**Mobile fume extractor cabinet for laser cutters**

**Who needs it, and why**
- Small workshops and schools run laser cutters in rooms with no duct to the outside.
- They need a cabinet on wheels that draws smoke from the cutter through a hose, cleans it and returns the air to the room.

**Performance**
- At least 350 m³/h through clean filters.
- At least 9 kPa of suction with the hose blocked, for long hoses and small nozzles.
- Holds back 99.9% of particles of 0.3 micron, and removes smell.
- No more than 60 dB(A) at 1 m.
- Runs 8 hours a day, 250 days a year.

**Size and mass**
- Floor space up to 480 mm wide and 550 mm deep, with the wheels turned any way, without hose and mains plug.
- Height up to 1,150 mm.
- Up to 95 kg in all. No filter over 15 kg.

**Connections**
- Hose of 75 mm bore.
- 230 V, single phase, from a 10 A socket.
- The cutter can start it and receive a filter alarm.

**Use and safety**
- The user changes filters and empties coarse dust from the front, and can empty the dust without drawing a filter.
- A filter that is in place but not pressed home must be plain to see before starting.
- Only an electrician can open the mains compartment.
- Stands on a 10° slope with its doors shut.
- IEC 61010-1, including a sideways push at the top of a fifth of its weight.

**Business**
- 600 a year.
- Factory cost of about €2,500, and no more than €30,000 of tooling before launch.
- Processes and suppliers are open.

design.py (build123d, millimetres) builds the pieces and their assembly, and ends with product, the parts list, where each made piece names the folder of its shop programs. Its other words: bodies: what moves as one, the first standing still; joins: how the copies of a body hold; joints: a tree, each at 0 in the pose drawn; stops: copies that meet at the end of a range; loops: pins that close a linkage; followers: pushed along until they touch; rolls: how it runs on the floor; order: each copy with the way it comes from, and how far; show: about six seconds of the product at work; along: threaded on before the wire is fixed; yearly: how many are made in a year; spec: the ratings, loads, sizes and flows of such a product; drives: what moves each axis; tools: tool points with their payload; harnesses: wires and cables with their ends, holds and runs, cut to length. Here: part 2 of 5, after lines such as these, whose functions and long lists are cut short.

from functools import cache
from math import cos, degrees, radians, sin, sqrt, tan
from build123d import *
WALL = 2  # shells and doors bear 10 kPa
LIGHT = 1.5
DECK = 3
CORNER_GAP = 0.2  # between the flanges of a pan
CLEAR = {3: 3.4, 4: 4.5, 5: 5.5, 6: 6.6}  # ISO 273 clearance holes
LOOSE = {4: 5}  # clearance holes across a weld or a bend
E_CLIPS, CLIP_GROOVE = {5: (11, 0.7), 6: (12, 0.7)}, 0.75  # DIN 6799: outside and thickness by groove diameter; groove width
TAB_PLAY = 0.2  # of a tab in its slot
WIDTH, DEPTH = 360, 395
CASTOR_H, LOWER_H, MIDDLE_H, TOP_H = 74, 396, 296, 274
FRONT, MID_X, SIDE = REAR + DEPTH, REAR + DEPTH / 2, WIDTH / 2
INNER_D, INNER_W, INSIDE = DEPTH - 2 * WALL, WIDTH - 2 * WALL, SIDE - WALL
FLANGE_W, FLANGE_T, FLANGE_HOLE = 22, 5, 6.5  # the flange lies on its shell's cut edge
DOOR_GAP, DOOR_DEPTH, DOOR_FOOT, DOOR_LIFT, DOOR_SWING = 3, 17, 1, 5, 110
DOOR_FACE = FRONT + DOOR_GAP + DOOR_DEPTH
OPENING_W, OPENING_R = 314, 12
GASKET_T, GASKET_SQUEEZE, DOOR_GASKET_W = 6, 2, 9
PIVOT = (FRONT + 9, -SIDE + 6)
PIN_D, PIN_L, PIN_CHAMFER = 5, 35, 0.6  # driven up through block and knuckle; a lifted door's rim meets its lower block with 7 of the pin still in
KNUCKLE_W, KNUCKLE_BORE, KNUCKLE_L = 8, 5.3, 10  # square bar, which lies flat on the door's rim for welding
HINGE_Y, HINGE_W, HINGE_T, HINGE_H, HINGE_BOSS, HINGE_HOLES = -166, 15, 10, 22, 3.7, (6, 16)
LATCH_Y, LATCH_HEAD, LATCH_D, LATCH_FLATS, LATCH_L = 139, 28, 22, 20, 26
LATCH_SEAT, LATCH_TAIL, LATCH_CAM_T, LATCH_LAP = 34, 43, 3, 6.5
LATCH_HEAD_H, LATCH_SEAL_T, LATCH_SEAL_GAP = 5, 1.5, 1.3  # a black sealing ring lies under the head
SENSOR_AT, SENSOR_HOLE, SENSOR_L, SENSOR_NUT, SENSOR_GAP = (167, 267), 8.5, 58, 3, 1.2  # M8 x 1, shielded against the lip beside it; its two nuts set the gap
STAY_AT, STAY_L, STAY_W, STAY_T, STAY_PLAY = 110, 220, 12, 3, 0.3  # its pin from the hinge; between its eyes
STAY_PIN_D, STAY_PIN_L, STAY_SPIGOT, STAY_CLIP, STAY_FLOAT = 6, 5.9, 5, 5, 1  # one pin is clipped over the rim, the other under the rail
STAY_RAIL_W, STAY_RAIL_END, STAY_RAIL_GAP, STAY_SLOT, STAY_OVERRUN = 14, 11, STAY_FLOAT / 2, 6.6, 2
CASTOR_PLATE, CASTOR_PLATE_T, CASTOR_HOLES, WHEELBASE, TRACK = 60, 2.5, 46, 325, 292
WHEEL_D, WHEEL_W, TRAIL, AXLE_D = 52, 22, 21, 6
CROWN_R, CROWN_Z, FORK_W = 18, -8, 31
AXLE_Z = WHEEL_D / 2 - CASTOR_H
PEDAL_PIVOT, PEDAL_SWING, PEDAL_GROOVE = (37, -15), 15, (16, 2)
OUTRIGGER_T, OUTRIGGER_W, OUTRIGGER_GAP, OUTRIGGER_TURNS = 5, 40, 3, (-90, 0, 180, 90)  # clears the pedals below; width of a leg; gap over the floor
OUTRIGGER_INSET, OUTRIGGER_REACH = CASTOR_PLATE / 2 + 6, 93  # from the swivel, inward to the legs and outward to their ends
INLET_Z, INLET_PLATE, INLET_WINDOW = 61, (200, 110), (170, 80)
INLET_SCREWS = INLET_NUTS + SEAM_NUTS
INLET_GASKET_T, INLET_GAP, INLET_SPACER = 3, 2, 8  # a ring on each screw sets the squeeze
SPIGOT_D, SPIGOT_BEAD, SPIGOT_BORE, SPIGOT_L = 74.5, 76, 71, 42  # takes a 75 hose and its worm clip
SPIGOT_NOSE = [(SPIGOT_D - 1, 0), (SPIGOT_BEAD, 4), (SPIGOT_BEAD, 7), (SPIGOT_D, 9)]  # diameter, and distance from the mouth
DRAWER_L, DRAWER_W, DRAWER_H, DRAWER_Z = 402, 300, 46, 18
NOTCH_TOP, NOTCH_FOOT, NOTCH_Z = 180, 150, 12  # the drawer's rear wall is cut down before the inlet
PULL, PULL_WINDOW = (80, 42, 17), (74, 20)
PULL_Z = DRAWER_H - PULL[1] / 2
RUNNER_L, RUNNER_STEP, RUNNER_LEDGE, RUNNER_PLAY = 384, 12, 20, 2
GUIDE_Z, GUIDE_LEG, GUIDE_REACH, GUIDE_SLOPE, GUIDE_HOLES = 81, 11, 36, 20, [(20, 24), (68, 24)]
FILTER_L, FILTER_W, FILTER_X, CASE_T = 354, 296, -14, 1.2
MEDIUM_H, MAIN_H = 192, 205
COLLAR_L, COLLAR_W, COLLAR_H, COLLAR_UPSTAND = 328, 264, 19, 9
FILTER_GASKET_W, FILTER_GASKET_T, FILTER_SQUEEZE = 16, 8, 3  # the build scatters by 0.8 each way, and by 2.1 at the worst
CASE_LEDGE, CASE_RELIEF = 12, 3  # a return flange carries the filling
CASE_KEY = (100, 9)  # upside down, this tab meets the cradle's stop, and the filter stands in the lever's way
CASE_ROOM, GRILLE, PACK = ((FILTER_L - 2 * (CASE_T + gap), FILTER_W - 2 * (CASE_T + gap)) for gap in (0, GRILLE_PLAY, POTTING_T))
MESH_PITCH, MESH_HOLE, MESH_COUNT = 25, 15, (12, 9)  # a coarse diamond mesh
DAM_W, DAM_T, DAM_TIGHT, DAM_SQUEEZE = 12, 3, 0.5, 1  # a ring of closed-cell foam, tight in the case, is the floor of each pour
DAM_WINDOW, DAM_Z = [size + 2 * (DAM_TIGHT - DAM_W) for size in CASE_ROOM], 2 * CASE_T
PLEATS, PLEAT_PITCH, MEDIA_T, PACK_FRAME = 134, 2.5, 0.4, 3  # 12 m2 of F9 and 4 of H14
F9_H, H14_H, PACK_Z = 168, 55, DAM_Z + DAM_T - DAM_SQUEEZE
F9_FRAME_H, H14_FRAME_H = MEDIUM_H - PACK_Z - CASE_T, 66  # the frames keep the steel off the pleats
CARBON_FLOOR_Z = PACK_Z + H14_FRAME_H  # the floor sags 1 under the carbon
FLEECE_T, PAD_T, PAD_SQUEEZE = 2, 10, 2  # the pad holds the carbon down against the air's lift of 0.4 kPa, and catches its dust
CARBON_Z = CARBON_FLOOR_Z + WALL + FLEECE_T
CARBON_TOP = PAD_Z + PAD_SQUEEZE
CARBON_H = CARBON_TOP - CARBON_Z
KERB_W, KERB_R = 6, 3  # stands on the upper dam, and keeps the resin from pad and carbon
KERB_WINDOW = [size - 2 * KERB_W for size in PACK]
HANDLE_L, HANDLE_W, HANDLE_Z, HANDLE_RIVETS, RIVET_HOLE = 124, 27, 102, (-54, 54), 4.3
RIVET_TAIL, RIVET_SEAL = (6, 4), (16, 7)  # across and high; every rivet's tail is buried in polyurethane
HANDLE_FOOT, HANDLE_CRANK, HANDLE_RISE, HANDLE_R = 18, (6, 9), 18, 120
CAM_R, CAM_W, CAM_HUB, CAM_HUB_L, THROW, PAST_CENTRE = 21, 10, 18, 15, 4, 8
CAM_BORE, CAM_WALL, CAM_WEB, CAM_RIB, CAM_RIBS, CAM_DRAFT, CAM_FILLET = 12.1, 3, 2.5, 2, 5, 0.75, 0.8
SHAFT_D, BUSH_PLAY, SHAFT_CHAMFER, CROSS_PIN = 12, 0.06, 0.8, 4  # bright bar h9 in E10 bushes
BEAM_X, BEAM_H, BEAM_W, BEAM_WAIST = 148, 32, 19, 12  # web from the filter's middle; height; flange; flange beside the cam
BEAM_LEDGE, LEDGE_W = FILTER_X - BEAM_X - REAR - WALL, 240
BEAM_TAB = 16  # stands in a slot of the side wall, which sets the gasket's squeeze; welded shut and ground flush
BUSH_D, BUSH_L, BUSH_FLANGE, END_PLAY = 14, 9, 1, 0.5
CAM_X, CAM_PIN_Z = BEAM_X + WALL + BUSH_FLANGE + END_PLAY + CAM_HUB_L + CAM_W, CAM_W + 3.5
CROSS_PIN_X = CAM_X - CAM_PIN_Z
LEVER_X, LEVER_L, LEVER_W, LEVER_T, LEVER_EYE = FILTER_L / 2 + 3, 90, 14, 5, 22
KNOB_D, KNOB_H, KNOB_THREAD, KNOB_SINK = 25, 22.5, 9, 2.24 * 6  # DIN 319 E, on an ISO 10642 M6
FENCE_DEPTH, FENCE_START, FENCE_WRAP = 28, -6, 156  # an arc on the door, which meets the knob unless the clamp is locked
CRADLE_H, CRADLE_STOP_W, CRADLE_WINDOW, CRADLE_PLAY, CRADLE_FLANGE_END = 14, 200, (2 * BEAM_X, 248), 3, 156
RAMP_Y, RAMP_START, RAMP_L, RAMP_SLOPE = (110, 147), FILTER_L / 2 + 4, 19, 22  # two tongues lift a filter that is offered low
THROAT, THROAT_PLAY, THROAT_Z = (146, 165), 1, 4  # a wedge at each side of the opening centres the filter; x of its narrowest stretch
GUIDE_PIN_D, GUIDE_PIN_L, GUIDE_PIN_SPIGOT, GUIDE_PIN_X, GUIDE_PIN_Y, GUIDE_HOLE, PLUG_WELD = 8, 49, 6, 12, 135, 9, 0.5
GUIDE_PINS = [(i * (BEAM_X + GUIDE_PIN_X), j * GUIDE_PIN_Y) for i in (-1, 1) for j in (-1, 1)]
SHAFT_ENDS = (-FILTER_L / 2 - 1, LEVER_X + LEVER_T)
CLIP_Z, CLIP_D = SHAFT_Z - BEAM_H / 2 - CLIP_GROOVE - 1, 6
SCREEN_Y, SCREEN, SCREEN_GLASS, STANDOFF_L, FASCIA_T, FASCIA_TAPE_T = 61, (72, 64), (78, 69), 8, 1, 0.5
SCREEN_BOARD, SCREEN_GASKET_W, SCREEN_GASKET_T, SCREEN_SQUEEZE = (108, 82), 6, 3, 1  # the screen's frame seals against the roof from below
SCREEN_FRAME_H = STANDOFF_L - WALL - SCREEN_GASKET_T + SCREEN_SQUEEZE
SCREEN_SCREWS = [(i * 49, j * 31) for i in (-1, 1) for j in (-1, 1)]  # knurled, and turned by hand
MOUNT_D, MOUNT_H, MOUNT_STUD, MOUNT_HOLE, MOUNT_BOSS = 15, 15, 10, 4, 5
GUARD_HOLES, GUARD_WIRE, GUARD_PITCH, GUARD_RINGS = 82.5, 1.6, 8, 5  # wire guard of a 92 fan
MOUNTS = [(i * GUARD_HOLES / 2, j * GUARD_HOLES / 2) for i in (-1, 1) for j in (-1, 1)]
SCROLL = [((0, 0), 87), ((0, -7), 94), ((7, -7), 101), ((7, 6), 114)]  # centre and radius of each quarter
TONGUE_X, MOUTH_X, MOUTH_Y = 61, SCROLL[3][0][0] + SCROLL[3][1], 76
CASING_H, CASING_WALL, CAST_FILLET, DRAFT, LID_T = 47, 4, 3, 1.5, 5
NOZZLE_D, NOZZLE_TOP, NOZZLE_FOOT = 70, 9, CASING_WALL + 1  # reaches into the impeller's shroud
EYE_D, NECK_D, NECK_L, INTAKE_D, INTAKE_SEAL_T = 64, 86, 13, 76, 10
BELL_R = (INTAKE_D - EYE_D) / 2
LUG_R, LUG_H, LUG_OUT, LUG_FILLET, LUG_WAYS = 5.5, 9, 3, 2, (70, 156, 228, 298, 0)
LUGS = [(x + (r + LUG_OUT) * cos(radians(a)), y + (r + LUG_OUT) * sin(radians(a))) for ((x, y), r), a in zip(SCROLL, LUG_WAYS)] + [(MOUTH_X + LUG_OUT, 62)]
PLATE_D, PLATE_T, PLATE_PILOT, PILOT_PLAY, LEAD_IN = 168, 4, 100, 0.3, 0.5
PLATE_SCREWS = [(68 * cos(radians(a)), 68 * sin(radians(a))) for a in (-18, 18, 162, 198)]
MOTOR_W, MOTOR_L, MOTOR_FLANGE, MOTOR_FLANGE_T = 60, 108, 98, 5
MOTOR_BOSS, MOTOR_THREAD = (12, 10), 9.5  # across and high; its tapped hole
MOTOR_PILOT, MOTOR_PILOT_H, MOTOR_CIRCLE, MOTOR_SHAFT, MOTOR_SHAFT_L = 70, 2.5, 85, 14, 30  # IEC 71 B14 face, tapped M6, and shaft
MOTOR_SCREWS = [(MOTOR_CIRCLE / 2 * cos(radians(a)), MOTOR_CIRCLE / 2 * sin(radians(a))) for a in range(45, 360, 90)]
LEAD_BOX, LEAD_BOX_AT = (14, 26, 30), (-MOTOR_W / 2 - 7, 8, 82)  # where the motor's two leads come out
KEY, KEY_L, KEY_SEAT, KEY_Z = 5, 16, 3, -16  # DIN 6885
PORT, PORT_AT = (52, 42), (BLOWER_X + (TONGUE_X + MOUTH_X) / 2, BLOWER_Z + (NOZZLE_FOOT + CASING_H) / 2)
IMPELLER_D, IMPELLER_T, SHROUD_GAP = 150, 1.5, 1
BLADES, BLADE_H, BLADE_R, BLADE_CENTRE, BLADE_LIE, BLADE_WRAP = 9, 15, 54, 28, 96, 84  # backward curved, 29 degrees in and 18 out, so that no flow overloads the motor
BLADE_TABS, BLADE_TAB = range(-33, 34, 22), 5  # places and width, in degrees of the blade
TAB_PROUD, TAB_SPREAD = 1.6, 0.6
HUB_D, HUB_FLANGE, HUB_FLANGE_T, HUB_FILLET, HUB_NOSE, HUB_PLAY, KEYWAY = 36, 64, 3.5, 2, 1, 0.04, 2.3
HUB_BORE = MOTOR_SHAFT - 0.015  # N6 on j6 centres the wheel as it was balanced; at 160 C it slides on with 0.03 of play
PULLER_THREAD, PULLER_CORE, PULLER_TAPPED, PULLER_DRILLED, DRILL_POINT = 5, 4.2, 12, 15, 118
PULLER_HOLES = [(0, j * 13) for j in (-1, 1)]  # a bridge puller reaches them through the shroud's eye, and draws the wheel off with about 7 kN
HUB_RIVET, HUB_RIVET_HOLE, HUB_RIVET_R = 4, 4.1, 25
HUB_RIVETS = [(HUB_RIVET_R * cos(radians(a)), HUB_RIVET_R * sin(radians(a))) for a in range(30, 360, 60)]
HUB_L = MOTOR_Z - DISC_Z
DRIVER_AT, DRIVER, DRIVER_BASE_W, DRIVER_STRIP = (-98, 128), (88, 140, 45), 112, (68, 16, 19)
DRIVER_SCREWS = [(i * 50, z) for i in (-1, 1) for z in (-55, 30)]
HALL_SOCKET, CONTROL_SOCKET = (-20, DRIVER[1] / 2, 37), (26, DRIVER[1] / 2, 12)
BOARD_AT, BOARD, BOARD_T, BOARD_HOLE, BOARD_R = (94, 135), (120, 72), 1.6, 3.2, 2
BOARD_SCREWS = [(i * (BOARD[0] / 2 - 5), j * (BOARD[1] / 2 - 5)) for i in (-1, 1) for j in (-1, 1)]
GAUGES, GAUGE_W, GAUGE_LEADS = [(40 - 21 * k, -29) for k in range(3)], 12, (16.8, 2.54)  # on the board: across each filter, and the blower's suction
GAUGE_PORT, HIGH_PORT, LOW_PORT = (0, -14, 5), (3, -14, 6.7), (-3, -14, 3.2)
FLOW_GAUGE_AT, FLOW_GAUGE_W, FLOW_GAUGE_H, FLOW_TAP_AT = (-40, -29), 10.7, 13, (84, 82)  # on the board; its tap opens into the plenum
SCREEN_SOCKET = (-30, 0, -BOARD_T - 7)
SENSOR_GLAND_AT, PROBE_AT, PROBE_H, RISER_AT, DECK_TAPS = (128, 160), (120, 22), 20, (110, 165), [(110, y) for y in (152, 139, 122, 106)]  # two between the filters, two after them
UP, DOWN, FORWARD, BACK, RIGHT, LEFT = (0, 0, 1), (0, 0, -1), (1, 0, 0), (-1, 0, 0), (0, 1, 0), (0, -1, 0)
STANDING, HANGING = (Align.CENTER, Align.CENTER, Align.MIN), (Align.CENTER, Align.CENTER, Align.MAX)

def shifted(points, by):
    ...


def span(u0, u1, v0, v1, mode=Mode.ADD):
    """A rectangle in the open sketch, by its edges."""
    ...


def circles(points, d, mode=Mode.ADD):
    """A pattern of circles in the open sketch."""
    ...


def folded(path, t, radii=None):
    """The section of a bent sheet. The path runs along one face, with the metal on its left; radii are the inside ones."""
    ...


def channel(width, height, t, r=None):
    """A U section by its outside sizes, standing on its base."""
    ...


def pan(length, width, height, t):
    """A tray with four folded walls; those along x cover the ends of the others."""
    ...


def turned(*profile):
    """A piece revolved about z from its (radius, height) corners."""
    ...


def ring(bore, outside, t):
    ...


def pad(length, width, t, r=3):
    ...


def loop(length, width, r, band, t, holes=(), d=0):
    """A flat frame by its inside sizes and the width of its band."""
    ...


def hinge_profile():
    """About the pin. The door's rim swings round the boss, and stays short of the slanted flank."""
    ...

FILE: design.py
def make_hinge_block():
    with BuildPart() as block:
        with BuildSketch():
            add(hinge_profile())
        extrude(amount=-HINGE_H)
        Hole(PIN_D / 2)
        with BuildSketch(Plane.YZ):
            circles([(HINGE_Y - PIVOT[1], -z) for z in HINGE_HOLES], CLEAR[4])
        extrude(amount=HINGE_T, both=True, mode=Mode.SUBTRACT)
    return block.part


def make_hinge_knuckle():
    with BuildPart() as knuckle:
        Box(KNUCKLE_W, KNUCKLE_W, KNUCKLE_L, align=STANDING)
        Hole(KNUCKLE_BORE / 2)
    return knuckle.part


def make_hinge_pin():
    with BuildPart() as pin:
        Cylinder(PIN_D / 2, PIN_L, align=STANDING)
        chamfer(pin.edges().filter_by(GeomType.CIRCLE), PIN_CHAMFER)
    return pin.part


def stay_ends(swing=0):
    """Where a stay's two pins stand, on the door and in the rail, with the door so far open."""
    eye, x = Vector(PIVOT) + Vector(0, STAY_AT).rotate(Axis.Z, -swing), FRONT + STAY_RAIL_W / 2
    return eye, Vector(x, eye.Y + sqrt(STAY_L**2 - (eye.X - x) ** 2))


def make_door_stay():
    with BuildPart() as stay:
        with BuildSketch():
            with Locations((STAY_L / 2, 0)):
                SlotCenterToCenter(STAY_L, STAY_W)
            circles([(0, 0), (STAY_L, 0)], STAY_SPIGOT + 0.1, Mode.SUBTRACT)
        extrude(amount=STAY_T)
    return stay.part


def make_stay_pin():
    """Hangs from z = 0; its spigot is plug welded."""
    with BuildPart() as pin:
        Cylinder(STAY_PIN_D / 2, STAY_PIN_L, align=HANGING)
        Cylinder(STAY_SPIGOT / 2, WALL - PLUG_WELD, align=STANDING)
        chamfer(pin.edges().group_by(Axis.Z)[0], LEAD_IN)
        with Locations((0, 0, -STAY_T - STAY_FLOAT - CLIP_GROOVE)):
            add(ring(STAY_CLIP, 2 * STAY_PIN_D, CLIP_GROOVE), mode=Mode.SUBTRACT)
    return pin.part


def make_stay_rail():
    """Its edge, x = 0, is welded to the door frame."""
    near, far = stay_ends(DOOR_SWING)[1].Y + (STAY_SLOT - STAY_PIN_D) / 2, stay_ends()[1].Y + STAY_OVERRUN
    with BuildPart() as rail:
        with BuildSketch() as outline:
            span(0, STAY_RAIL_W, near - STAY_RAIL_END, far + STAY_RAIL_END)
            fillet(outline.vertices().group_by(Axis.X)[-1], 3)
            with Locations((STAY_RAIL_W / 2, (near + far) / 2)):
                SlotCenterToCenter(far - near, STAY_SLOT, rotation=90, mode=Mode.SUBTRACT)
        extrude(amount=-STAY_T)
    return rail.part


def make_latch_housing():
    with BuildPart() as housing:
        with BuildSketch():
            Circle(LATCH_D / 2)
            Rectangle(LATCH_FLATS, LATCH_D, mode=Mode.INTERSECT)
        extrude(amount=-LATCH_L)
        Cylinder(LATCH_D / 2, LATCH_SEAL_GAP, align=STANDING)
        with Locations((0, 0, LATCH_HEAD_H)):
            Cylinder(LATCH_HEAD / 2, LATCH_HEAD_H - LATCH_SEAL_GAP, align=HANGING)
            fillet(housing.edges().group_by(Axis.Z)[-1], 2)
            CounterBoreHole(7.05, 8.5, LATCH_HEAD_H + 5)
    return housing.part


def make_latch_nut():
    with BuildPart() as nut:
        with BuildSketch():
            RegularPolygon(13.5, 6, major_radius=False, rotation=30)
            Circle(LATCH_D / 2, mode=Mode.SUBTRACT)
        extrude(amount=-4)
    return nut.part


def latch_spindle(bit):
    with BuildPart() as spindle:
        add(turned((0, -LATCH_SEAT), (7, -LATCH_SEAT), (7, -5), (8.4, -5), (8.4, -2), (0, -2)))
        with BuildSketch(Plane.XY.offset(-2)):
            add(bit)
        extrude(amount=5.5)
        with BuildSketch(Plane.XY.offset(-LATCH_SEAT)):  # M8 tail with two flats for the cam
            Circle(4)
            Rectangle(8, 6.4, mode=Mode.INTERSECT)
        extrude(amount=LATCH_SEAT - LATCH_TAIL)
    return spindle.part


def make_latch_spindle():
    with BuildSketch() as bit:  # takes the operator's 8 triangular key
        RegularPolygon(6, 3)
        fillet(bit.vertices(), 1)
    return latch_spindle(bit.sketch)


def make_service_latch_spindle():
    with BuildSketch() as bit:  # takes only the electrician's 5 double-bit key, DIN 43668
        Circle(2.5)
        Rectangle(2, 13)
    return latch_spindle(bit.sketch)


def make_latch_cam():
    grip, reach = FRONT - WALL - DOOR_FACE, OPENING_W / 2 + LATCH_LAP - LATCH_Y
    with BuildPart() as cam:
        with BuildSketch(Plane.XZ):
            add(folded([(reach, grip), (14.5, grip), (9, -LATCH_SEAT), (-8, -LATCH_SEAT)], LATCH_CAM_T, [1, 1]))
        extrude(amount=8, both=True)
        fillet(cam.edges().filter_by(Axis.Z).group_by(Axis.X)[0], 6)
        with BuildSketch(Plane.YZ.offset(reach)):  # a ramp draws the door in
            Polygon((2, grip), (-8, grip), (-8, grip - 2.6), align=None)
        extrude(amount=-LATCH_LAP - 2.5, mode=Mode.SUBTRACT)
        with BuildSketch(Plane.XY.offset(-LATCH_SEAT)):
            Circle(4.05)
            Rectangle(9, 6.5, mode=Mode.INTERSECT)
        extrude(amount=-LATCH_CAM_T, mode=Mode.SUBTRACT)
    return cam.part


def make_door_sensor():
    return turned((0, -SENSOR_L), (2.5, -SENSOR_L), (3, -45), (4, -45), (4, -0.3), (3.7, 0), (0, 0))


# ---------------------------------------------------------------- castors

def make_outrigger():
    """Lies under the base, z = 0, about a castor's swivel; two legs pass beside the castor's plate, and their bent ends stop short of the floor."""
    middle = OUTRIGGER_INSET + OUTRIGGER_W / 2
    with BuildPart() as outrigger:
        for plane in (Plane.XZ.offset(middle), Plane.YZ.offset(-middle)):
            with BuildSketch(plane):
                add(folded([(OUTRIGGER_REACH, OUTRIGGER_GAP - CASTOR_H), (OUTRIGGER_REACH, 0), (-OUTRIGGER_INSET - OUTRIGGER_W, 0)], OUTRIGGER_T))
            extrude(amount=OUTRIGGER_W / 2, both=True)
        fillet(outrigger.edges().group_by(Axis.Z)[0].filter_by(lambda e: e.length < OUTRIGGER_W / 2), 8)
    return outrigger.part


def make_castor_plate():
    with BuildPart() as plate:
        with BuildSketch():
            RectangleRounded(CASTOR_PLATE, CASTOR_PLATE, 6)
            with GridLocations(CASTOR_HOLES, CASTOR_HOLES, 2, 2):
                Circle(CLEAR[6] / 2, mode=Mode.SUBTRACT)
        extrude(amount=-CASTOR_PLATE_T)
        under = CROWN_Z - WALL - 0.1  # ball race, and the king pin riveted under the fork
        add(turned((0, under - 2), (7, under - 2), (7, under), (4, under), (4, CROWN_Z),
                   (CROWN_R - 2, CROWN_Z), (CROWN_R - 0.5, -5), (CROWN_R - 3, -CASTOR_PLATE_T), (0, -CASTOR_PLATE_T)))
    return plate.part


def castor_fork():
    nose = TRAIL + 8
    with BuildPart() as fork:
        with BuildSketch(Plane.XY.offset(CROWN_Z)):
            Circle(CROWN_R)
            span(0, nose, -FORK_W / 2, FORK_W / 2)
        extrude(amount=-CASTOR_H)
        fillet(fork.edges().group_by(Axis.Z)[-1], 1.5)
        with BuildSketch(Plane.XY.offset(CROWN_Z - WALL)):
            Circle(CROWN_R - WALL)
            span(0, nose, WALL - FORK_W / 2, FORK_W / 2 - WALL)
        extrude(amount=-CASTOR_H, mode=Mode.SUBTRACT)
        with BuildSketch(Plane.XZ) as side:
            Polygon((-CROWN_R - 1, 0), (-CROWN_R - 1, CROWN_Z - 9), (-10, CROWN_Z - 14),
                    (TRAIL - 4, AXLE_Z - 8), (nose + 0.5, AXLE_Z - 8), (nose + 0.5, 0), align=None)
            fillet(side.vertices().group_by(Axis.Y)[0], 7)
        extrude(amount=CROWN_R + 1, both=True, mode=Mode.INTERSECT)
        Cylinder(4.1, 30, mode=Mode.SUBTRACT)
        with Locations(Location((TRAIL, 0, AXLE_Z), (90, 0, 0))):
            Hole(AXLE_D / 2)
    return fork.part


def make_brake_castor_fork():
    x, z = PEDAL_PIVOT
    with BuildPart() as fork:
        add(castor_fork())
        for y in (FORK_W / 2 - WALL, -FORK_W / 2):  # ears for the pedal
            with BuildSketch(Plane.XZ.offset(y)):
                with Locations((x - 5, z)):
                    SlotCenterToCenter(10, 11)
            extrude(amount=WALL)
        with Locations(Location((x, 0, z), (90, 0, 0))):
            Cylinder(2.5, FORK_W + 2)
    return fork.part


def make_castor_axle():
    half, r = FORK_W / 2, AXLE_D / 2
    return turned((0, -half - 2), (4, -half - 2), (6.5, -half - 1), (6.5, -half), (r, -half), (r, half), (6.5, half), (6.5, half + 1), (4, half + 2), (0, half + 2))


def make_castor_wheel():
    with BuildPart() as wheel:
        Cylinder(WHEEL_D / 2, WHEEL_W)
        fillet(wheel.edges().filter_by(GeomType.CIRCLE), 4)
        with Locations((0, 0, WHEEL_W / 2), (0, 0, -WHEEL_W / 2)):
            Cylinder(WHEEL_D / 2 - 7, 3, mode=Mode.SUBTRACT)
        Cylinder(7, FORK_W - 2 * WALL - 0.4)
        Hole(AXLE_D / 2 + 0.05)
    return wheel.part


def make_brake_pedal():
    pressed = Vector(TRAIL, AXLE_Z).rotate(Axis(PEDAL_PIVOT, UP), PEDAL_SWING)
    with BuildPart() as pedal:
        with BuildSketch(Plane.XZ) as side:
            Polygon((31, -12), (33, -39), (53, -39), (55, -35), (63, -34), (63, -27), (57, -27), (47, -6), (38, -8), align=None)
            circles([(TRAIL, AXLE_Z)], WHEEL_D + 2, Mode.SUBTRACT)
            fillet(side.vertices(), 1.5)
            circles([PEDAL_PIVOT], 5.1, Mode.SUBTRACT)
        extrude(amount=FORK_W / 2 - WALL - 0.3, both=True)
        with BuildSketch(Plane.XZ):  # hollow between its cheeks, down to the shoe that meets the tread
            Polygon((28, -12), (28, -30), (53, -30), (44.5, -10), align=None)
            circles([pressed], WHEEL_D)
        extrude(amount=FORK_W / 2 - 2 * WALL, both=True, mode=Mode.SUBTRACT)
        with BuildSketch(Plane((53, 0, -18.6), RIGHT, (21, 0, 10))):  # across the tread
            SlotOverall(*PEDAL_GROOVE)
        extrude(amount=0.8, both=True, mode=Mode.SUBTRACT)
    return pedal.part


# ---------------------------------------------------------------- inlet and dust drawer

def make_inlet_plate():
    with BuildPart() as plate:
        with BuildSketch():
            RectangleRounded(*INLET_PLATE, 2)
            Circle(SPIGOT_D / 2 + 0.1, mode=Mode.SUBTRACT)
            circles(INLET_SCREWS, LOOSE[4], Mode.SUBTRACT)
        extrude(amount=WALL)
    return plate.part


def make_inlet_gasket():
    return loop(*INLET_WINDOW, 4, (INLET_PLATE[0] - INLET_WINDOW[0]) / 2, INLET_GASKET_T, INLET_SCREWS, INLET_SPACER)


def make_inlet_spigot():
    bore, end = SPIGOT_BORE / 2, SPIGOT_L + WALL
    return turned((bore, end), *((d / 2, end - back) for d, back in SPIGOT_NOSE), (SPIGOT_D / 2, 0), (bore, 0))


def make_dust_guide():
    """Its leg lies on the wall, y = 0; the slope sheds dust over the drawer's rim."""
    with BuildPart() as guide:
        with BuildSketch(Plane.YZ):
            add(folded([(0, GUIDE_LEG), (0, 0), (GUIDE_REACH, -GUIDE_REACH * tan(radians(GUIDE_SLOPE)))], LIGHT))
        extrude(amount=RUNNER_L / 2, both=True)
        with BuildSketch(Plane.XY.rotated((-GUIDE_SLOPE, 0, 0))):
            circles(GUIDE_HOLES, 6)
        extrude(amount=LIGHT, mode=Mode.SUBTRACT)
    return guide.part


def make_drawer_runner():
    """Stands out from the wall, y = 0; the drawer slides on z = 0, beside the step."""
    step = INSIDE - DRAWER_W / 2 - RUNNER_PLAY
    with BuildPart() as runner:
        with BuildSketch(Plane.YZ):
            add(folded([(step + RUNNER_LEDGE, 0), (step, 0), (step, RUNNER_STEP), (0, RUNNER_STEP)], LIGHT))
        extrude(amount=RUNNER_L / 2, both=True)
    return runner.part


def make_dust_drawer():
    with BuildPart() as drawer:
        add(pan(DRAWER_W, DRAWER_L, DRAWER_H, LIGHT), rotation=(0, 0, 90))
        with BuildSketch(Plane.YZ.offset(-DRAWER_L / 2)):
            Polygon((-NOTCH_TOP / 2, DRAWER_H), (-NOTCH_FOOT / 2, NOTCH_Z), (NOTCH_FOOT / 2, NOTCH_Z), (NOTCH_TOP / 2, DRAWER_H), align=None)
        extrude(amount=LIGHT, mode=Mode.SUBTRACT)
        with BuildSketch(Plane.YZ.offset(DRAWER_L / 2)):
            with Locations((0, PULL_Z)):
                RectangleRounded(*PULL_WINDOW, LIGHT)
        extrude(amount=-LIGHT, mode=Mode.SUBTRACT)
    return drawer.part


def make_drawer_pull():
    """A pocket for the fingers behind the window in the drawer's front; it keeps them from the dust."""
    return pan(*PULL, LIGHT)


# ---------------------------------------------------------------- filter clamps

def make_clamp_beam():
    """A channel between the side walls, about the shaft; its ledges stop the lever in front, and stiffen the rear wall behind."""
    with BuildPart() as beam:
        with BuildSketch(Plane.XZ):
            add(folded([(BEAM_W, BEAM_H / 2), (0, BEAM_H / 2), (0, -BEAM_H / 2), (BEAM_W, -BEAM_H / 2)], WALL))
        extrude(amount=INSIDE, both=True)
        with BuildSketch(Plane.YZ):
            Rectangle(WIDTH, BEAM_TAB)
        extrude(amount=WALL)
        with BuildSketch(Plane.XY.offset(-BEAM_H / 2)) as ledge:
            span(BEAM_W, BEAM_LEDGE, -LEDGE_W / 2, LEDGE_W / 2)
            fillet(ledge.vertices().group_by(Axis.X)[-1], 3)
        extrude(amount=WALL)
        fillet(beam.edges().filter_by(Axis.Z).filter_by_position(Axis.X, BEAM_W - 1, BEAM_W + 1).filter_by_position(Axis.Y, -GUIDE_PIN_Y, GUIDE_PIN_Y), 12)
        with BuildSketch() as notch:
            span(BEAM_WAIST, BEAM_LEDGE, -CAM_R - THROW - 2.5, CAM_R + THROW + 2.5)
            fillet(notch.vertices().group_by(Axis.X)[0], 4)
        extrude(amount=BEAM_H, both=True, mode=Mode.SUBTRACT)
        with Locations((GUIDE_PIN_X, GUIDE_PIN_Y), (GUIDE_PIN_X, -GUIDE_PIN_Y)):
            Hole(GUIDE_HOLE / 2)
        with Locations(Plane.YZ):
            Hole(BUSH_D / 2)
    return beam.part


def make_cradle():
    """Carries the filter on z = 0, between two guide flanges and against the rear one."""
    half, (inner, outer) = FILTER_L / 2, RAMP_Y
    with BuildPart() as cradle:
        with BuildSketch(Plane.YZ.offset(-half)):
            with Locations((0, -WALL)):
                add(channel(FILTER_W + 2 * (CRADLE_PLAY + WALL), CRADLE_H, WALL))
        extrude(amount=half + CRADLE_FLANGE_END)
        with BuildSketch():
            span(0, half, -outer, outer)
        extrude(amount=-WALL)
        for y in (inner, -outer):
            with BuildSketch(Plane.XZ.offset(y)):
                add(folded([(RAMP_START + RAMP_L, -RAMP_L * tan(radians(RAMP_SLOPE))), (RAMP_START, 0), (half, 0)], WALL))
            extrude(amount=outer - inner)
        with BuildSketch(Plane.XZ):
            add(folded([(-half - 2 * WALL, CRADLE_H - WALL), (-half - 2 * WALL, -WALL), (0, -WALL)], WALL))
        extrude(amount=CRADLE_STOP_W / 2, both=True)
        with BuildSketch():
            RectangleRounded(*CRADLE_WINDOW, 10)
            circles(GUIDE_PINS, GUIDE_PIN_SPIGOT + 0.1)
        extrude(amount=-WALL, mode=Mode.SUBTRACT)
    return cradle.part


def make_filter_guide():
    """Lies in the corner of the right wall and the door frame; turned over, it serves the left."""
    (back, front), frame, edge = THROAT, FRONT - WALL, FILTER_W / 2 + THROAT_PLAY
    with BuildPart() as guide:
        with BuildSketch() as outline:
            Polygon((back, edge), (front, edge), (frame, OPENING_W / 2 + LIGHT), (frame, INSIDE), (back, INSIDE), align=None)
            fillet(outline.vertices().group_by(Axis.Y)[0], 5)
            chamfer(outline.vertices().sort_by_distance((frame, INSIDE))[0], 3)
        extrude(amount=FLANGE_T / 2, both=True)
    return guide.part


def make_lever_fence():
    with BuildPart() as fence:
        with BuildSketch(Plane.XZ):
            span(LEVER_L - WALL / 2, LEVER_L + WALL / 2, -FENCE_DEPTH, 0)
        revolve(axis=Axis.Z, revolution_arc=FENCE_WRAP)
    return fence.part


def make_guide_pin():
    r, spigot, end = GUIDE_PIN_D / 2, GUIDE_PIN_SPIGOT / 2, -GUIDE_PIN_L
    with BuildPart() as pin:
        add(turned((0, end), (r - 1, end), (r, end + 1), (r, -WALL), (spigot, -WALL), (spigot, -PLUG_WELD), (0, -PLUG_WELD)))
        with Locations((0, 0, CLIP_Z)):
            add(ring(CLIP_D, 2 * GUIDE_PIN_D, CLIP_GROOVE), mode=Mode.SUBTRACT)
    return pin.part


def make_clamp_shaft():
    with BuildPart() as shaft:
        with BuildSketch(Plane.YZ.offset(SHAFT_ENDS[0])):
            Circle(SHAFT_D / 2)
        extrude(amount=SHAFT_ENDS[1] - SHAFT_ENDS[0])
        chamfer(shaft.edges().filter_by(GeomType.CIRCLE), SHAFT_CHAMFER)
        with Locations((CROSS_PIN_X, 0), (-CROSS_PIN_X, 0)):
            Hole(CROSS_PIN / 2)
    return shaft.part


def cam_moulding():
    """About the shaft; the disc stands off toward +x, where a rib bears the cradle."""
    with BuildPart() as cam:
        with BuildSketch():
            circles([(THROW, 0)], 2 * CAM_R)
        extrude(amount=CAM_W, taper=CAM_DRAFT)
        with BuildSketch(Plane.XY.offset(CAM_W)):
            Circle(CAM_HUB / 2)
        extrude(amount=CAM_HUB_L, taper=CAM_DRAFT)
        fillet(rims(cam, CAM_W, CAM_HUB), CAM_FILLET)
        with BuildSketch() as pockets:
            circles([(THROW, 0)], 2 * (CAM_R - CAM_WALL))
            Circle(SHAFT_D / 2 + CAM_WALL, mode=Mode.SUBTRACT)
            with PolarLocations(CAM_R, CAM_RIBS):
                Rectangle(2 * CAM_R, CAM_RIB, mode=Mode.SUBTRACT)
            fillet(pockets.vertices(), 1)
        extrude(amount=CAM_W - CAM_WEB, taper=2 * CAM_DRAFT, mode=Mode.SUBTRACT)
        fillet(cam.edges(Select.LAST).group_by(Axis.Z)[-1], CAM_FILLET)
        r, end = CAM_BORE / 2, CAM_W + CAM_HUB_L  # cored under size, with both lead-ins
        add(turned((0, 0), (r + LEAD_IN, 0), (r - 0.2, LEAD_IN + 0.2), (r - 0.5, end - LEAD_IN - 0.5), (r + LEAD_IN, end), (0, end)), mode=Mode.SUBTRACT)
    return cam.part


def make_clamp_cam():
    with BuildPart() as cam:
        add(cam_moulding())
        Hole(CAM_BORE / 2)
        with Locations(Location((0, 0, CAM_PIN_Z), (0, 90, 0))):
            Hole(CROSS_PIN / 2)
    return cam.part


def make_clamp_lever():
    with BuildPart() as lever:
        with BuildSketch() as outline:
            Circle(LEVER_EYE / 2)
            span(0, LEVER_L, -LEVER_W / 2, LEVER_W / 2)
            circles([(LEVER_L, 0)], BEAM_H - 2 * WALL)  # rests on the beam's ledge at both ends of the swing
            fillet(outline.vertices().filter_by(lambda v: abs(abs(v.Y) - LEVER_W / 2) < 0.01), 6)
            Circle(SHAFT_D / 2 + 0.05, mode=Mode.SUBTRACT)
        extrude(amount=LEVER_T)
        with Locations(Location((LEVER_L, 0), (180, 0, 0))):
            CounterSinkHole(CLEAR[6] / 2, KNOB_SINK / 2, counter_sink_angle=90)
    return lever.part


def make_clamp_knob():
    with BuildPart() as knob:
        with Locations((0, 0, KNOB_H - KNOB_D / 2)):
            Sphere(KNOB_D / 2)
        split(bisect_by=Plane.XY)
        Cylinder(3, KNOB_THREAD, align=STANDING, mode=Mode.SUBTRACT)
    return knob.part


def make_clamp_bush():
    bore, end = (SHAFT_D + BUSH_PLAY) / 2, BUSH_FLANGE - BUSH_L
    return turned((bore, end), (BUSH_D / 2, end), (BUSH_D / 2, 0), (10, 0), (10, BUSH_FLANGE), (bore, BUSH_FLANGE))


# ---------------------------------------------------------------- filters

def case_ledge(length):
    """The mitred return flange under a wall that stands on y = 0."""
    end = length / 2 - CORNER_GAP
    with BuildPart() as ledge:
        with BuildSketch(Plane.YZ):
            add(folded([(0, CASE_RELIEF), (0, 0), (CASE_LEDGE, 0)], CASE_T))
        extrude(amount=length / 2 - CASE_RELIEF, both=True)
        with BuildSketch():
            Polygon((-end, 0), (end, 0), (end - CASE_LEDGE, CASE_LEDGE), (CASE_LEDGE - end, CASE_LEDGE), align=None)
        extrude(amount=CASE_RELIEF, mode=Mode.INTERSECT)
    return ledge.part


def half_case(height, handle):
    """An end wall and one side of a filter box; two halves are welded at opposite corners and at the mitres."""
    x, y = FILTER_L / 2, FILTER_W / 2
    with BuildPart() as case:
        with BuildSketch(Plane.XY.offset(CASE_RELIEF)):
            add(folded([(CASE_T - x, -y), (x, -y), (x, y)], CASE_T))
        extrude(amount=height - CASE_RELIEF)
        for place, length in ((Location((0, -y)), FILTER_L), (Location((x, 0), 90), FILTER_W)):
            with Locations(place):
                add(case_ledge(length))
        if handle:
            with BuildSketch(Plane.YZ.offset(x)):
                circles([(u, HANDLE_Z) for u in HANDLE_RIVETS], RIVET_HOLE)
            extrude(amount=-CASE_T, mode=Mode.SUBTRACT)
        else:
            with BuildSketch(Plane.XZ):
                add(folded([(x, height), (x, height + 2), (x + CASE_KEY[1], height + 2)], CASE_T))
            extrude(amount=CASE_KEY[0] / 2, both=True)
    return case.part


def make_medium_case_front():
    return half_case(MEDIUM_H, True)


def make_medium_case_rear():
    return half_case(MEDIUM_H, False)


def make_main_case_front():
    return half_case(MAIN_H, True)


def make_main_case_rear():
    return half_case(MAIN_H, False)


def mesh_plate(t):
    """A flat grille with diamond holes; its unbroken margin runs from under the gasket out into the resin."""
    columns, rows = MESH_COUNT
    with BuildPart() as plate:
        add(pad(*GRILLE, t))
        with BuildSketch():
            for less in (0, 1):
                with GridLocations(MESH_PITCH, MESH_PITCH, columns - less, rows - less):
                    Rectangle(MESH_HOLE, MESH_HOLE, rotation=45)
        extrude(amount=t, mode=Mode.SUBTRACT)
    return plate.part


def make_filter_grille():
    return mesh_plate(CASE_T)


def make_carbon_grille():
    return mesh_plate(WALL)


def make_filter_handle():
    end, (run, rise) = HANDLE_L / 2, HANDLE_CRANK
    half = [(end - HANDLE_FOOT - run, rise), (end - HANDLE_FOOT, 0), (end, 0)]
    with BuildPart() as handle:
        with BuildSketch(Plane.XZ):
            add(folded([*((-u, v) for u, v in half[::-1]), (0, HANDLE_RISE), *half], LIGHT, [LIGHT, LIGHT, HANDLE_R, LIGHT, LIGHT]))
        extrude(amount=HANDLE_W / 2, both=True)
        with Locations(*[(u, 0) for u in HANDLE_RIVETS]):
            Hole(RIVET_HOLE / 2)
    return handle.part


def make_filter_gasket():
    return loop(COLLAR_L - WALL - FILTER_GASKET_W, COLLAR_W - WALL - FILTER_GASKET_W, 1, FILTER_GASKET_W, FILTER_GASKET_T)


def pleat_pack(height, frame_h):
    """Folded glass-fibre paper, sealed into a frame that stands proud of it"""
    run, width = PLEATS * PLEAT_PITCH, PACK[1] - 2 * PACK_FRAME
    crest = height * MEDIA_T / (PLEAT_PITCH + 2 * MEDIA_T)
    zigzag = [(k * PLEAT_PITCH / 2 - run / 2, (frame_h - height) / 2 + (k % 2) * (height - crest)) for k in range(2 * PLEATS + 1)]
    with BuildPart() as pack:
        with BuildSketch():
            Rectangle(*PACK)
            Rectangle(run, width, mode=Mode.SUBTRACT)
        extrude(amount=frame_h)
        with BuildSketch(Plane.XZ):
            Polygon(*zigzag, *shifted(zigzag[::-1], (0, crest)), align=None)
        extrude(amount=width / 2, both=True)
    return pack.part


def make_f9_filter_pack():
    return pleat_pack(F9_H, F9_FRAME_H)


def make_h14_filter_pack():
    return pleat_pack(H14_H, H14_FRAME_H)


def make_potting_dam():
    with BuildPart() as dam:
        add(pad(*(size + 2 * DAM_TIGHT for size in CASE_ROOM), DAM_T, 1))
        add(pad(*DAM_WINDOW, DAM_T), mode=Mode.SUBTRACT)
    return dam.part


def make_potting_kerb():
    return loop(*KERB_WINDOW, KERB_R, KERB_W, PAD_T)


def potting(foot, top, grille_t, r=0):
    """Polyurethane poured on a dam, between the case and a pack or the kerb; it beds a grille, and is level with that grille's upper face"""
    with BuildPart() as resin:
        with BuildSketch(Plane.XY.offset(foot)) as section:
            RectangleRounded(*CASE_ROOM, CASE_T)
            with Locations(*[(i * (CASE_ROOM[0] - CASE_T) / 2, i * (CASE_ROOM[1] - CASE_T) / 2) for i in (-1, 1)]):  # the welded corners are square
                Rectangle(CASE_T, CASE_T)
            Rectangle(*PACK, mode=Mode.SUBTRACT)
            if r:
                fillet(section.face().inner_wires()[0].vertices(), r)
        extrude(amount=top - foot)
        with Locations((0, 0, top - grille_t)):
            add(pad(*GRILLE, grille_t), mode=Mode.SUBTRACT)
    return resin.part


def make_f9_potting():
    with BuildPart() as resin:
        add(potting(DAM_Z + DAM_T, MEDIUM_H, CASE_T))
        with BuildSketch(Plane.YZ.offset(CASE_ROOM[0] / 2)):
            circles([(u, HANDLE_Z) for u in HANDLE_RIVETS], RIVET_TAIL[0])
        extrude(amount=-RIVET_TAIL[1], mode=Mode.SUBTRACT)
    return resin.part


def make_h14_potting():
    return potting(DAM_Z + DAM_T, CARBON_FLOOR_Z + WALL, WALL)


def make_grille_potting():
    return potting(CARBON_TOP, MAIN_H, WALL, KERB_R + KERB_W)

def rivet_bead():
    """About a rivet; the resin is laid from the fleece up over its tail."""
    with BuildSketch() as bead:
        Circle(RIVET_SEAL[0] / 2)
        Rectangle(RIVET_SEAL[0], HANDLE_Z - CARBON_Z, align=(Align.CENTER, Align.MAX))
    return bead.sketch


def make_rivet_potting():
    with BuildPart() as resin:
        extrude(rivet_bead(), RIVET_SEAL[1])
        Cylinder(RIVET_TAIL[0] / 2, RIVET_TAIL[1], align=STANDING, mode=Mode.SUBTRACT)
    return resin.part


def make_filter_fleece():
    return pad(*CASE_ROOM, FLEECE_T, CASE_T)


def make_filter_pad():
    return pad(*KERB_WINDOW, PAD_T, KERB_R)


def make_carbon_filter_bed():
    with BuildPart() as bed:
        add(pad(*DAM_WINDOW, CARBON_H))
        add(pad(*CASE_ROOM, CARBON_H - DAM_T, CASE_T))
        with BuildSketch(Plane.YZ.offset(CASE_ROOM[0] / 2)):
            with Locations(*[(u, HANDLE_Z - CARBON_Z) for u in HANDLE_RIVETS]):
                add(rivet_bead())
        extrude(amount=-RIVET_SEAL[1], mode=Mode.SUBTRACT)
    return bed.part


# ---------------------------------------------------------------- blower

def scroll(inset=0, past=0):
    """The casing's outline: four tangent arcs and the straight outlet."""
    tongue = TONGUE_X + inset
    start = (tongue, sqrt((SCROLL[0][1] - inset) ** 2 - tongue**2))
    ends = [(x + (r - inset) * i, y + (r - inset) * j) for ((x, y), r), (i, j) in zip(SCROLL, ((0, 1), (-1, 0), (0, -1), (1, 0)))]
    with BuildSketch() as outline:
        with BuildLine():
            for a, b, (_, r) in zip([start, *ends], ends, SCROLL):
                RadiusArc(a, b, inset - r)
            Polyline(ends[-1], (MOUTH_X - inset, MOUTH_Y + past), (tongue, MOUTH_Y + past), start)
        make_face()
        fillet(outline.vertices().sort_by_distance(Vector(start))[0], 3 + inset)
    return outline.sketch


def scroll_body(inset, past, foot, top, r):
    """The scroll between two heights, drafted from the rim, with a rounded lower edge."""
    with BuildPart() as body:
        with BuildSketch(Plane.XY.offset(foot)):
            add(scroll(inset, past))
        extrude(amount=top - foot)
        draft(body.faces().filter_by(Plane.XY, reverse=True), Plane.XY.offset(CASING_H), -DRAFT)
        fillet(body.edges().group_by(Axis.Z)[0], r)
    return body.part


def lugs(r):
    """The ears for the lid's screws, in the open sketch."""
    with Locations(*[Location(at, way) * Pos(-LUG_OUT, 0) for at, way in zip(LUGS, LUG_WAYS)]):
        SlotCenterToCenter(2 * LUG_OUT, 2 * r)


def rims(part, z, d):
    """The round edges of about that diameter at one height."""
    return part.edges().filter_by(GeomType.CIRCLE).filter_by(lambda e: abs(e.arc_center.Z - z) < 0.01 and abs(2 * e.radius - d) < 1)


def casing_casting(stock=0):
    """The casing without its holes, with that stock on rim, nozzle, mouth, neck and bosses."""
    lean, rim = tan(radians(DRAFT)), CASING_H + stock
    with BuildPart() as casting:
        add(scroll_body(0, 20, 0, rim, CAST_FILLET + CASING_WALL))
        with BuildSketch(Plane.XY.offset(rim)):
            lugs(LUG_R + stock * lean)
        extrude(amount=-LUG_H - stock, taper=DRAFT)
        fillet(casting.edges(Select.NEW).filter_by_position(Axis.Z, CASING_H - LUG_H - 1, CASING_H - 1), LUG_FILLET)
        add(scroll_body(CASING_WALL, 30, CASING_WALL, rim, CAST_FILLET), mode=Mode.SUBTRACT)
        with BuildSketch(Plane.YZ.offset(TONGUE_X - 2)):  # the mouth's face
            Polygon((MOUTH_Y + stock, 0), (2 * MOUTH_Y, 0), (2 * MOUTH_Y, rim), (MOUTH_Y + 1.6 * stock, rim), align=None)
        extrude(amount=MOUTH_X - TONGUE_X + 4, mode=Mode.SUBTRACT)
        with BuildSketch(Plane.XY.offset(CASING_WALL)):
            Circle(NECK_D / 2 + 1)
        extrude(amount=NOZZLE_TOP - CASING_WALL + stock, taper=45)
        for places, d, height in (([(0, 0)], NECK_D, NECK_L), (MOUNTS, MOUNT_D + 2, MOUNT_BOSS)):
            with BuildSketch():
                circles(places, d)
            extrude(amount=-height - stock, taper=DRAFT)
            fillet(rims(casting, 0, d), CAST_FILLET)
    return casting.part


def make_blower_casing():
    with BuildPart() as casing:
        add(casing_casting())
        Hole(EYE_D / 2)
        fillet(rims(casing, -NECK_L, EYE_D), BELL_R)  # bell mouth
        with Locations((0, 0, NOZZLE_FOOT)):
            add(ring(NOZZLE_D, IMPELLER_D, NOZZLE_TOP), mode=Mode.SUBTRACT)
        with Locations(*MOUNTS):
            Hole(2)  # tapped M4
        with Locations(*[(x, y, CASING_H) for x, y in LUGS]):
            Hole(2, LUG_H)  # tapped M4
    return casing.part


def make_blower_lid():
    with BuildPart() as lid:
        with BuildSketch():
            add(scroll())
            lugs(LUG_R)
            circles(LUGS, CLEAR[4], Mode.SUBTRACT)
            circles(PLATE_SCREWS, 5, Mode.SUBTRACT)  # tapped M5
            Circle(PLATE_PILOT / 2, mode=Mode.SUBTRACT)
        extrude(amount=LID_T)
    return lid.part


def make_motor_plate():
    with BuildPart() as plate:
        Cylinder(PLATE_D / 2, PLATE_T, align=STANDING)
        Cylinder((PLATE_PILOT - PILOT_PLAY) / 2, DECK, align=HANGING)
        Hole(MOTOR_PILOT / 2)
        levels = plate.edges().filter_by(GeomType.CIRCLE).group_by(Axis.Z)
        chamfer(levels[0] + levels[-1], LEAD_IN)
        with Locations(*PLATE_SCREWS):
            Hole(CLEAR[5] / 2)
        with Locations(*MOTOR_SCREWS):
            Hole(CLEAR[6] / 2)
    return plate.part


BLADE_PLACES = [place * Location((0, 0), BLADE_LIE) for place in PolarLocations(BLADE_CENTRE, BLADES)]  # they trail as it turns anticlockwise


def camber(middle, wrap):
    """A stretch of a blade's middle line, by its angles about the blade's own centre."""
    return Edge.make_circle(BLADE_R, start_angle=middle - wrap / 2, end_angle=middle + wrap / 2)


def blade_stretch(wrap, t, height):
    with BuildPart() as stretch:
        with BuildSketch(Plane.XZ.rotated((0, 0, -wrap / 2))):
            with Locations((BLADE_R, -BLADE_H / 2)):
                Rectangle(t, height)
        revolve(axis=Axis.Z, revolution_arc=wrap)
    return stretch.part


def impeller_blade(spread=0):
    """A rolled strip with four tabs on each edge; staking spreads their ends so far all round."""
    over, head_t, head_wrap = BLADE_H + 2 * IMPELLER_T, IMPELLER_T + 2 * spread, BLADE_TAB + degrees(2 * spread / BLADE_R)
    head = TAB_PROUD * IMPELLER_T * BLADE_TAB / (head_t * head_wrap)
    with BuildPart() as blade:
        add(blade_stretch(BLADE_WRAP, IMPELLER_T, BLADE_H))
        with Locations(*[Rot(0, 0, a) for a in BLADE_TABS]):
            add(blade_stretch(BLADE_TAB, IMPELLER_T, over))
            with Locations((0, 0, (over + head) / 2), (0, 0, -(over + head) / 2)):
                add(blade_stretch(head_wrap, head_t, head))
    return blade.part


def make_impeller_blade():
    return impeller_blade(TAB_SPREAD)


def slotted_disc(bore):
    """One side of the impeller, with round-ended slots for the blades' tabs."""
    with BuildPart() as disc:
        add(ring(bore, IMPELLER_D, IMPELLER_T))
        with BuildSketch():
            with Locations(*BLADE_PLACES):
                for a in BLADE_TABS:
                    SlotArc(camber(a, 0.9 * BLADE_TAB), IMPELLER_T + TAB_PLAY)
        extrude(amount=IMPELLER_T, mode=Mode.SUBTRACT)
    return disc.part


def make_impeller_shroud():
    return slotted_disc(NOZZLE_D + 2 * SHROUD_GAP)


def make_impeller_disc():
    with BuildPart() as disc:
        add(slotted_disc(HUB_D))
        with Locations(*HUB_RIVETS):
            Hole(HUB_RIVET_HOLE / 2)
    return disc.part


def make_impeller_hub():
    """Its pilot centres the disc, which lies on z = 0, and bears the shaft's washer."""
    r, pilot, back = HUB_D / 2, (HUB_D - HUB_PLAY) / 2, IMPELLER_T + HUB_FLANGE_T
    with BuildPart() as hub:
        add(turned((0, -HUB_NOSE), (pilot, -HUB_NOSE), (pilot, IMPELLER_T), (HUB_FLANGE / 2, IMPELLER_T), (HUB_FLANGE / 2, back), (r, back), (r, HUB_L), (0, HUB_L)))
        fillet(rims(hub, back, HUB_D), HUB_FILLET)
        Hole(HUB_BORE / 2)
        ends = hub.edges().filter_by(GeomType.CIRCLE).group_by(Axis.Z)
        chamfer(ends[0] + ends[-1], LEAD_IN)
        with Locations((MOTOR_SHAFT / 2, 0)):  # DIN 6885 keyway
            Box(2 * KEYWAY, KEY, 2 * CASING_H, mode=Mode.SUBTRACT)
        with Locations(*HUB_RIVETS):
            Hole(HUB_RIVET_HOLE / 2)
        with Locations(*[(x, y, -HUB_NOSE) for x, y in PULLER_HOLES]):  # tapped M5
            core = PULLER_CORE / 2
            add(turned((0, 0), (core, 0), (core, PULLER_DRILLED), (0, PULLER_DRILLED + core / tan(radians(DRILL_POINT / 2)))), mode=Mode.SUBTRACT)
            Cylinder(PULLER_THREAD / 2, PULLER_TAPPED, align=STANDING, mode=Mode.SUBTRACT)
    return hub.part


def make_hub_rivet():
    r, head, dome, grip = HUB_RIVET / 2, 0.875 * HUB_RIVET, 0.6 * HUB_RIVET, IMPELLER_T + HUB_FLANGE_T  # DIN 660, as closed
    with BuildPart() as rivet:
        with BuildSketch(Plane.XZ):
            with BuildLine():
                Polyline((head, 0), (r, 0), (r, -grip), (head, -grip))
                TangentArc((0, dome), (head, 0), tangent=FORWARD)
                TangentArc((0, -grip - dome), (head, -grip), tangent=FORWARD)
                Line((0, dome), (0, -grip - dome))
            make_face()
        revolve(axis=Axis.Z)
    return rivet.part


def make_motor_case():
    with BuildPart() as case:
        Box(MOTOR_W, MOTOR_W, MOTOR_L, align=STANDING)
        chamfer(case.edges().filter_by(Axis.Z), 9)
        with Locations(LEAD_BOX_AT):
            Box(*LEAD_BOX)
        fillet(case.edges().group_by(Axis.X)[0], 2)
        Cylinder(MOTOR_FLANGE / 2, MOTOR_FLANGE_T, align=STANDING)
        with BuildSketch():
            for turn in (45, -45):
                SlotCenterToCenter(MOTOR_CIRCLE, MOTOR_BOSS[0], rotation=turn)
        extrude(amount=MOTOR_BOSS[1])
        Cylinder(MOTOR_PILOT / 2 - 0.02, MOTOR_PILOT_H, align=HANGING)
        Cylinder(20, 2 * MOTOR_PILOT_H, mode=Mode.SUBTRACT)
        Cylinder(8.55, 2 * (MOTOR_L - 15), mode=Mode.SUBTRACT)
        with Locations(*MOTOR_SCREWS):
            Cylinder(3, MOTOR_THREAD, align=STANDING, mode=Mode.SUBTRACT)
    return case.part


def make_motor_shaft():
    r, end = MOTOR_SHAFT / 2, -MOTOR_SHAFT_L
    with BuildPart() as shaft:
        add(turned((2.5, end), (r - 0.5, end), (r, end + 0.5), (r, 0), (8.5, 0),
                   (8.5, MOTOR_L - 15.2), (0, MOTOR_L - 15.2), (0, end + 13), (2.5, end + 13)))
        with BuildSketch(Plane.YZ.offset(MOTOR_SHAFT / 2 - KEY_SEAT)):
            with Locations((0, KEY_Z)):
                SlotOverall(KEY_L, KEY, rotation=90)
        extrude(amount=KEY, mode=Mode.SUBTRACT)
    return shaft.part


def make_impeller_key():
    with BuildPart() as key:
        with BuildSketch():
            SlotOverall(KEY_L, KEY)
        extrude(amount=KEY)
    return key.part


def make_blower_mount():
    r = MOUNT_D / 2
    return turned((2, 0), (r, 0), (r, MOUNT_H), (2, MOUNT_H), (2, MOUNT_H + MOUNT_STUD), (0, MOUNT_H + MOUNT_STUD), (0, MOUNT_HOLE), (2, MOUNT_HOLE))


def make_intake_seal():
    return ring(INTAKE_D, INTAKE_D + 20, INTAKE_SEAL_T)


def make_intake_guard():
    r, start, eye = GUARD_WIRE / 2, GUARD_PITCH - GUARD_WIRE, GUARD_HOLES / sqrt(2) - CLEAR[4] / 2
    with BuildPart() as guard:
        with Locations(*MOUNTS):
            add(ring(CLEAR[4], CLEAR[4] + 2 * GUARD_WIRE, GUARD_WIRE))
        with Locations((0, 0, r)):
            with PolarLocations((start + eye - r) / 2, len(MOUNTS), 45):
                Cylinder(0.95 * r, eye - r - start, rotation=(0, 90, 0))
        with Locations((0, 0, 2.5 * r)):
            for k in range(1, GUARD_RINGS + 1):
                Torus(k * GUARD_PITCH, r)
    return guard.part


def make_mouth_seal():
    return loop(*PORT, 2, 8, GASKET_T)


# ---------------------------------------------------------------- electrics

def make_screen_glass():
    with BuildPart() as glass:
        add(pad(*(size + 2 * SCREEN_GASKET_W for size in SCREEN_GLASS), SCREEN_FRAME_H, 1))
        add(pad(*SCREEN_GLASS, STANDOFF_L, 0.5))
    return glass.part


def make_screen_gasket():
    return loop(*SCREEN_GLASS, 0.5, SCREEN_GASKET_W, SCREEN_GASKET_T)


def make_screen_board():
    with BuildPart() as board:
        with BuildSketch():
            RectangleRounded(*SCREEN_BOARD, 3)
            circles(SCREEN_SCREWS, CLEAR[3], Mode.SUBTRACT)
        extrude(amount=-BOARD_T)
        with Locations(SCREEN_SOCKET):  # JST XH
            Box(5.8, 12.4, 7, align=STANDING)
    return board.part


def make_control_board():
    with BuildPart() as board:
        with BuildSketch():
            RectangleRounded(*BOARD, BOARD_R)
            circles(BOARD_SCREWS, BOARD_HOLE, Mode.SUBTRACT)
        extrude(amount=BOARD_T)
    return board.part


def gauge_body(width, height):
    across, pitch = GAUGE_LEADS
    with BuildPart() as body:
        add(pad(width, width, height, 1))
        with GridLocations(0, pitch, 1, 4):
            Box(across + 1.4, 1, 0.3, align=STANDING)
    return body.part


def ported_gauge(height, *ports):
    with BuildPart() as sensor:
        add(gauge_body(GAUGE_W, height))
        with Locations(*[Location(port, (-90, 0, 0)) for port in ports]):
            add(turned((0.7, 0), (1.3, 0), (1.65, 2.5), (1.4, 2.5), (1.4, 9), (0.7, 9)))
    return sensor.part


def make_pressure_sensor():
    return ported_gauge(7.6, GAUGE_PORT)


def make_differential_sensor():
    return ported_gauge(9.7, HIGH_PORT, LOW_PORT)


def make_flow_sensor():
    with BuildPart() as sensor:
        add(gauge_body(FLOW_GAUGE_W, 5.6))
        add(ring(1.4, 3.2, FLOW_GAUGE_H))
    return sensor.part


def make_climate_probe():
    with BuildPart() as probe:
        add(turned((0, -15), (4, -15), (4.5, -14), (4.5, -8), (6, -8), (6, PROBE_H - 6), (3, PROBE_H), (0, PROBE_H)))
        add(hex_nut(10, 15, 4))
    return probe.part


def make_motor_driver():
    width, length, height = DRIVER
    with BuildPart() as driver:
        with BuildSketch():  # cold plate
            RectangleRounded(DRIVER_BASE_W, length, 3)
            circles(DRIVER_SCREWS, CLEAR[4], Mode.SUBTRACT)
        extrude(amount=DECK)
        Box(width, length, height, align=STANDING)
        with Locations((0, -length / 2, DECK)):  # step for the power terminals
            Box(width, 2 * DRIVER_STRIP[1], height, align=STANDING, mode=Mode.SUBTRACT)
        for socket, size in ((HALL_SOCKET, (31.6, 14, 7.5)), (CONTROL_SOCKET, (16, 11, 4.5))):
            with Locations(socket):
                Box(*size, mode=Mode.SUBTRACT)
    return driver.part
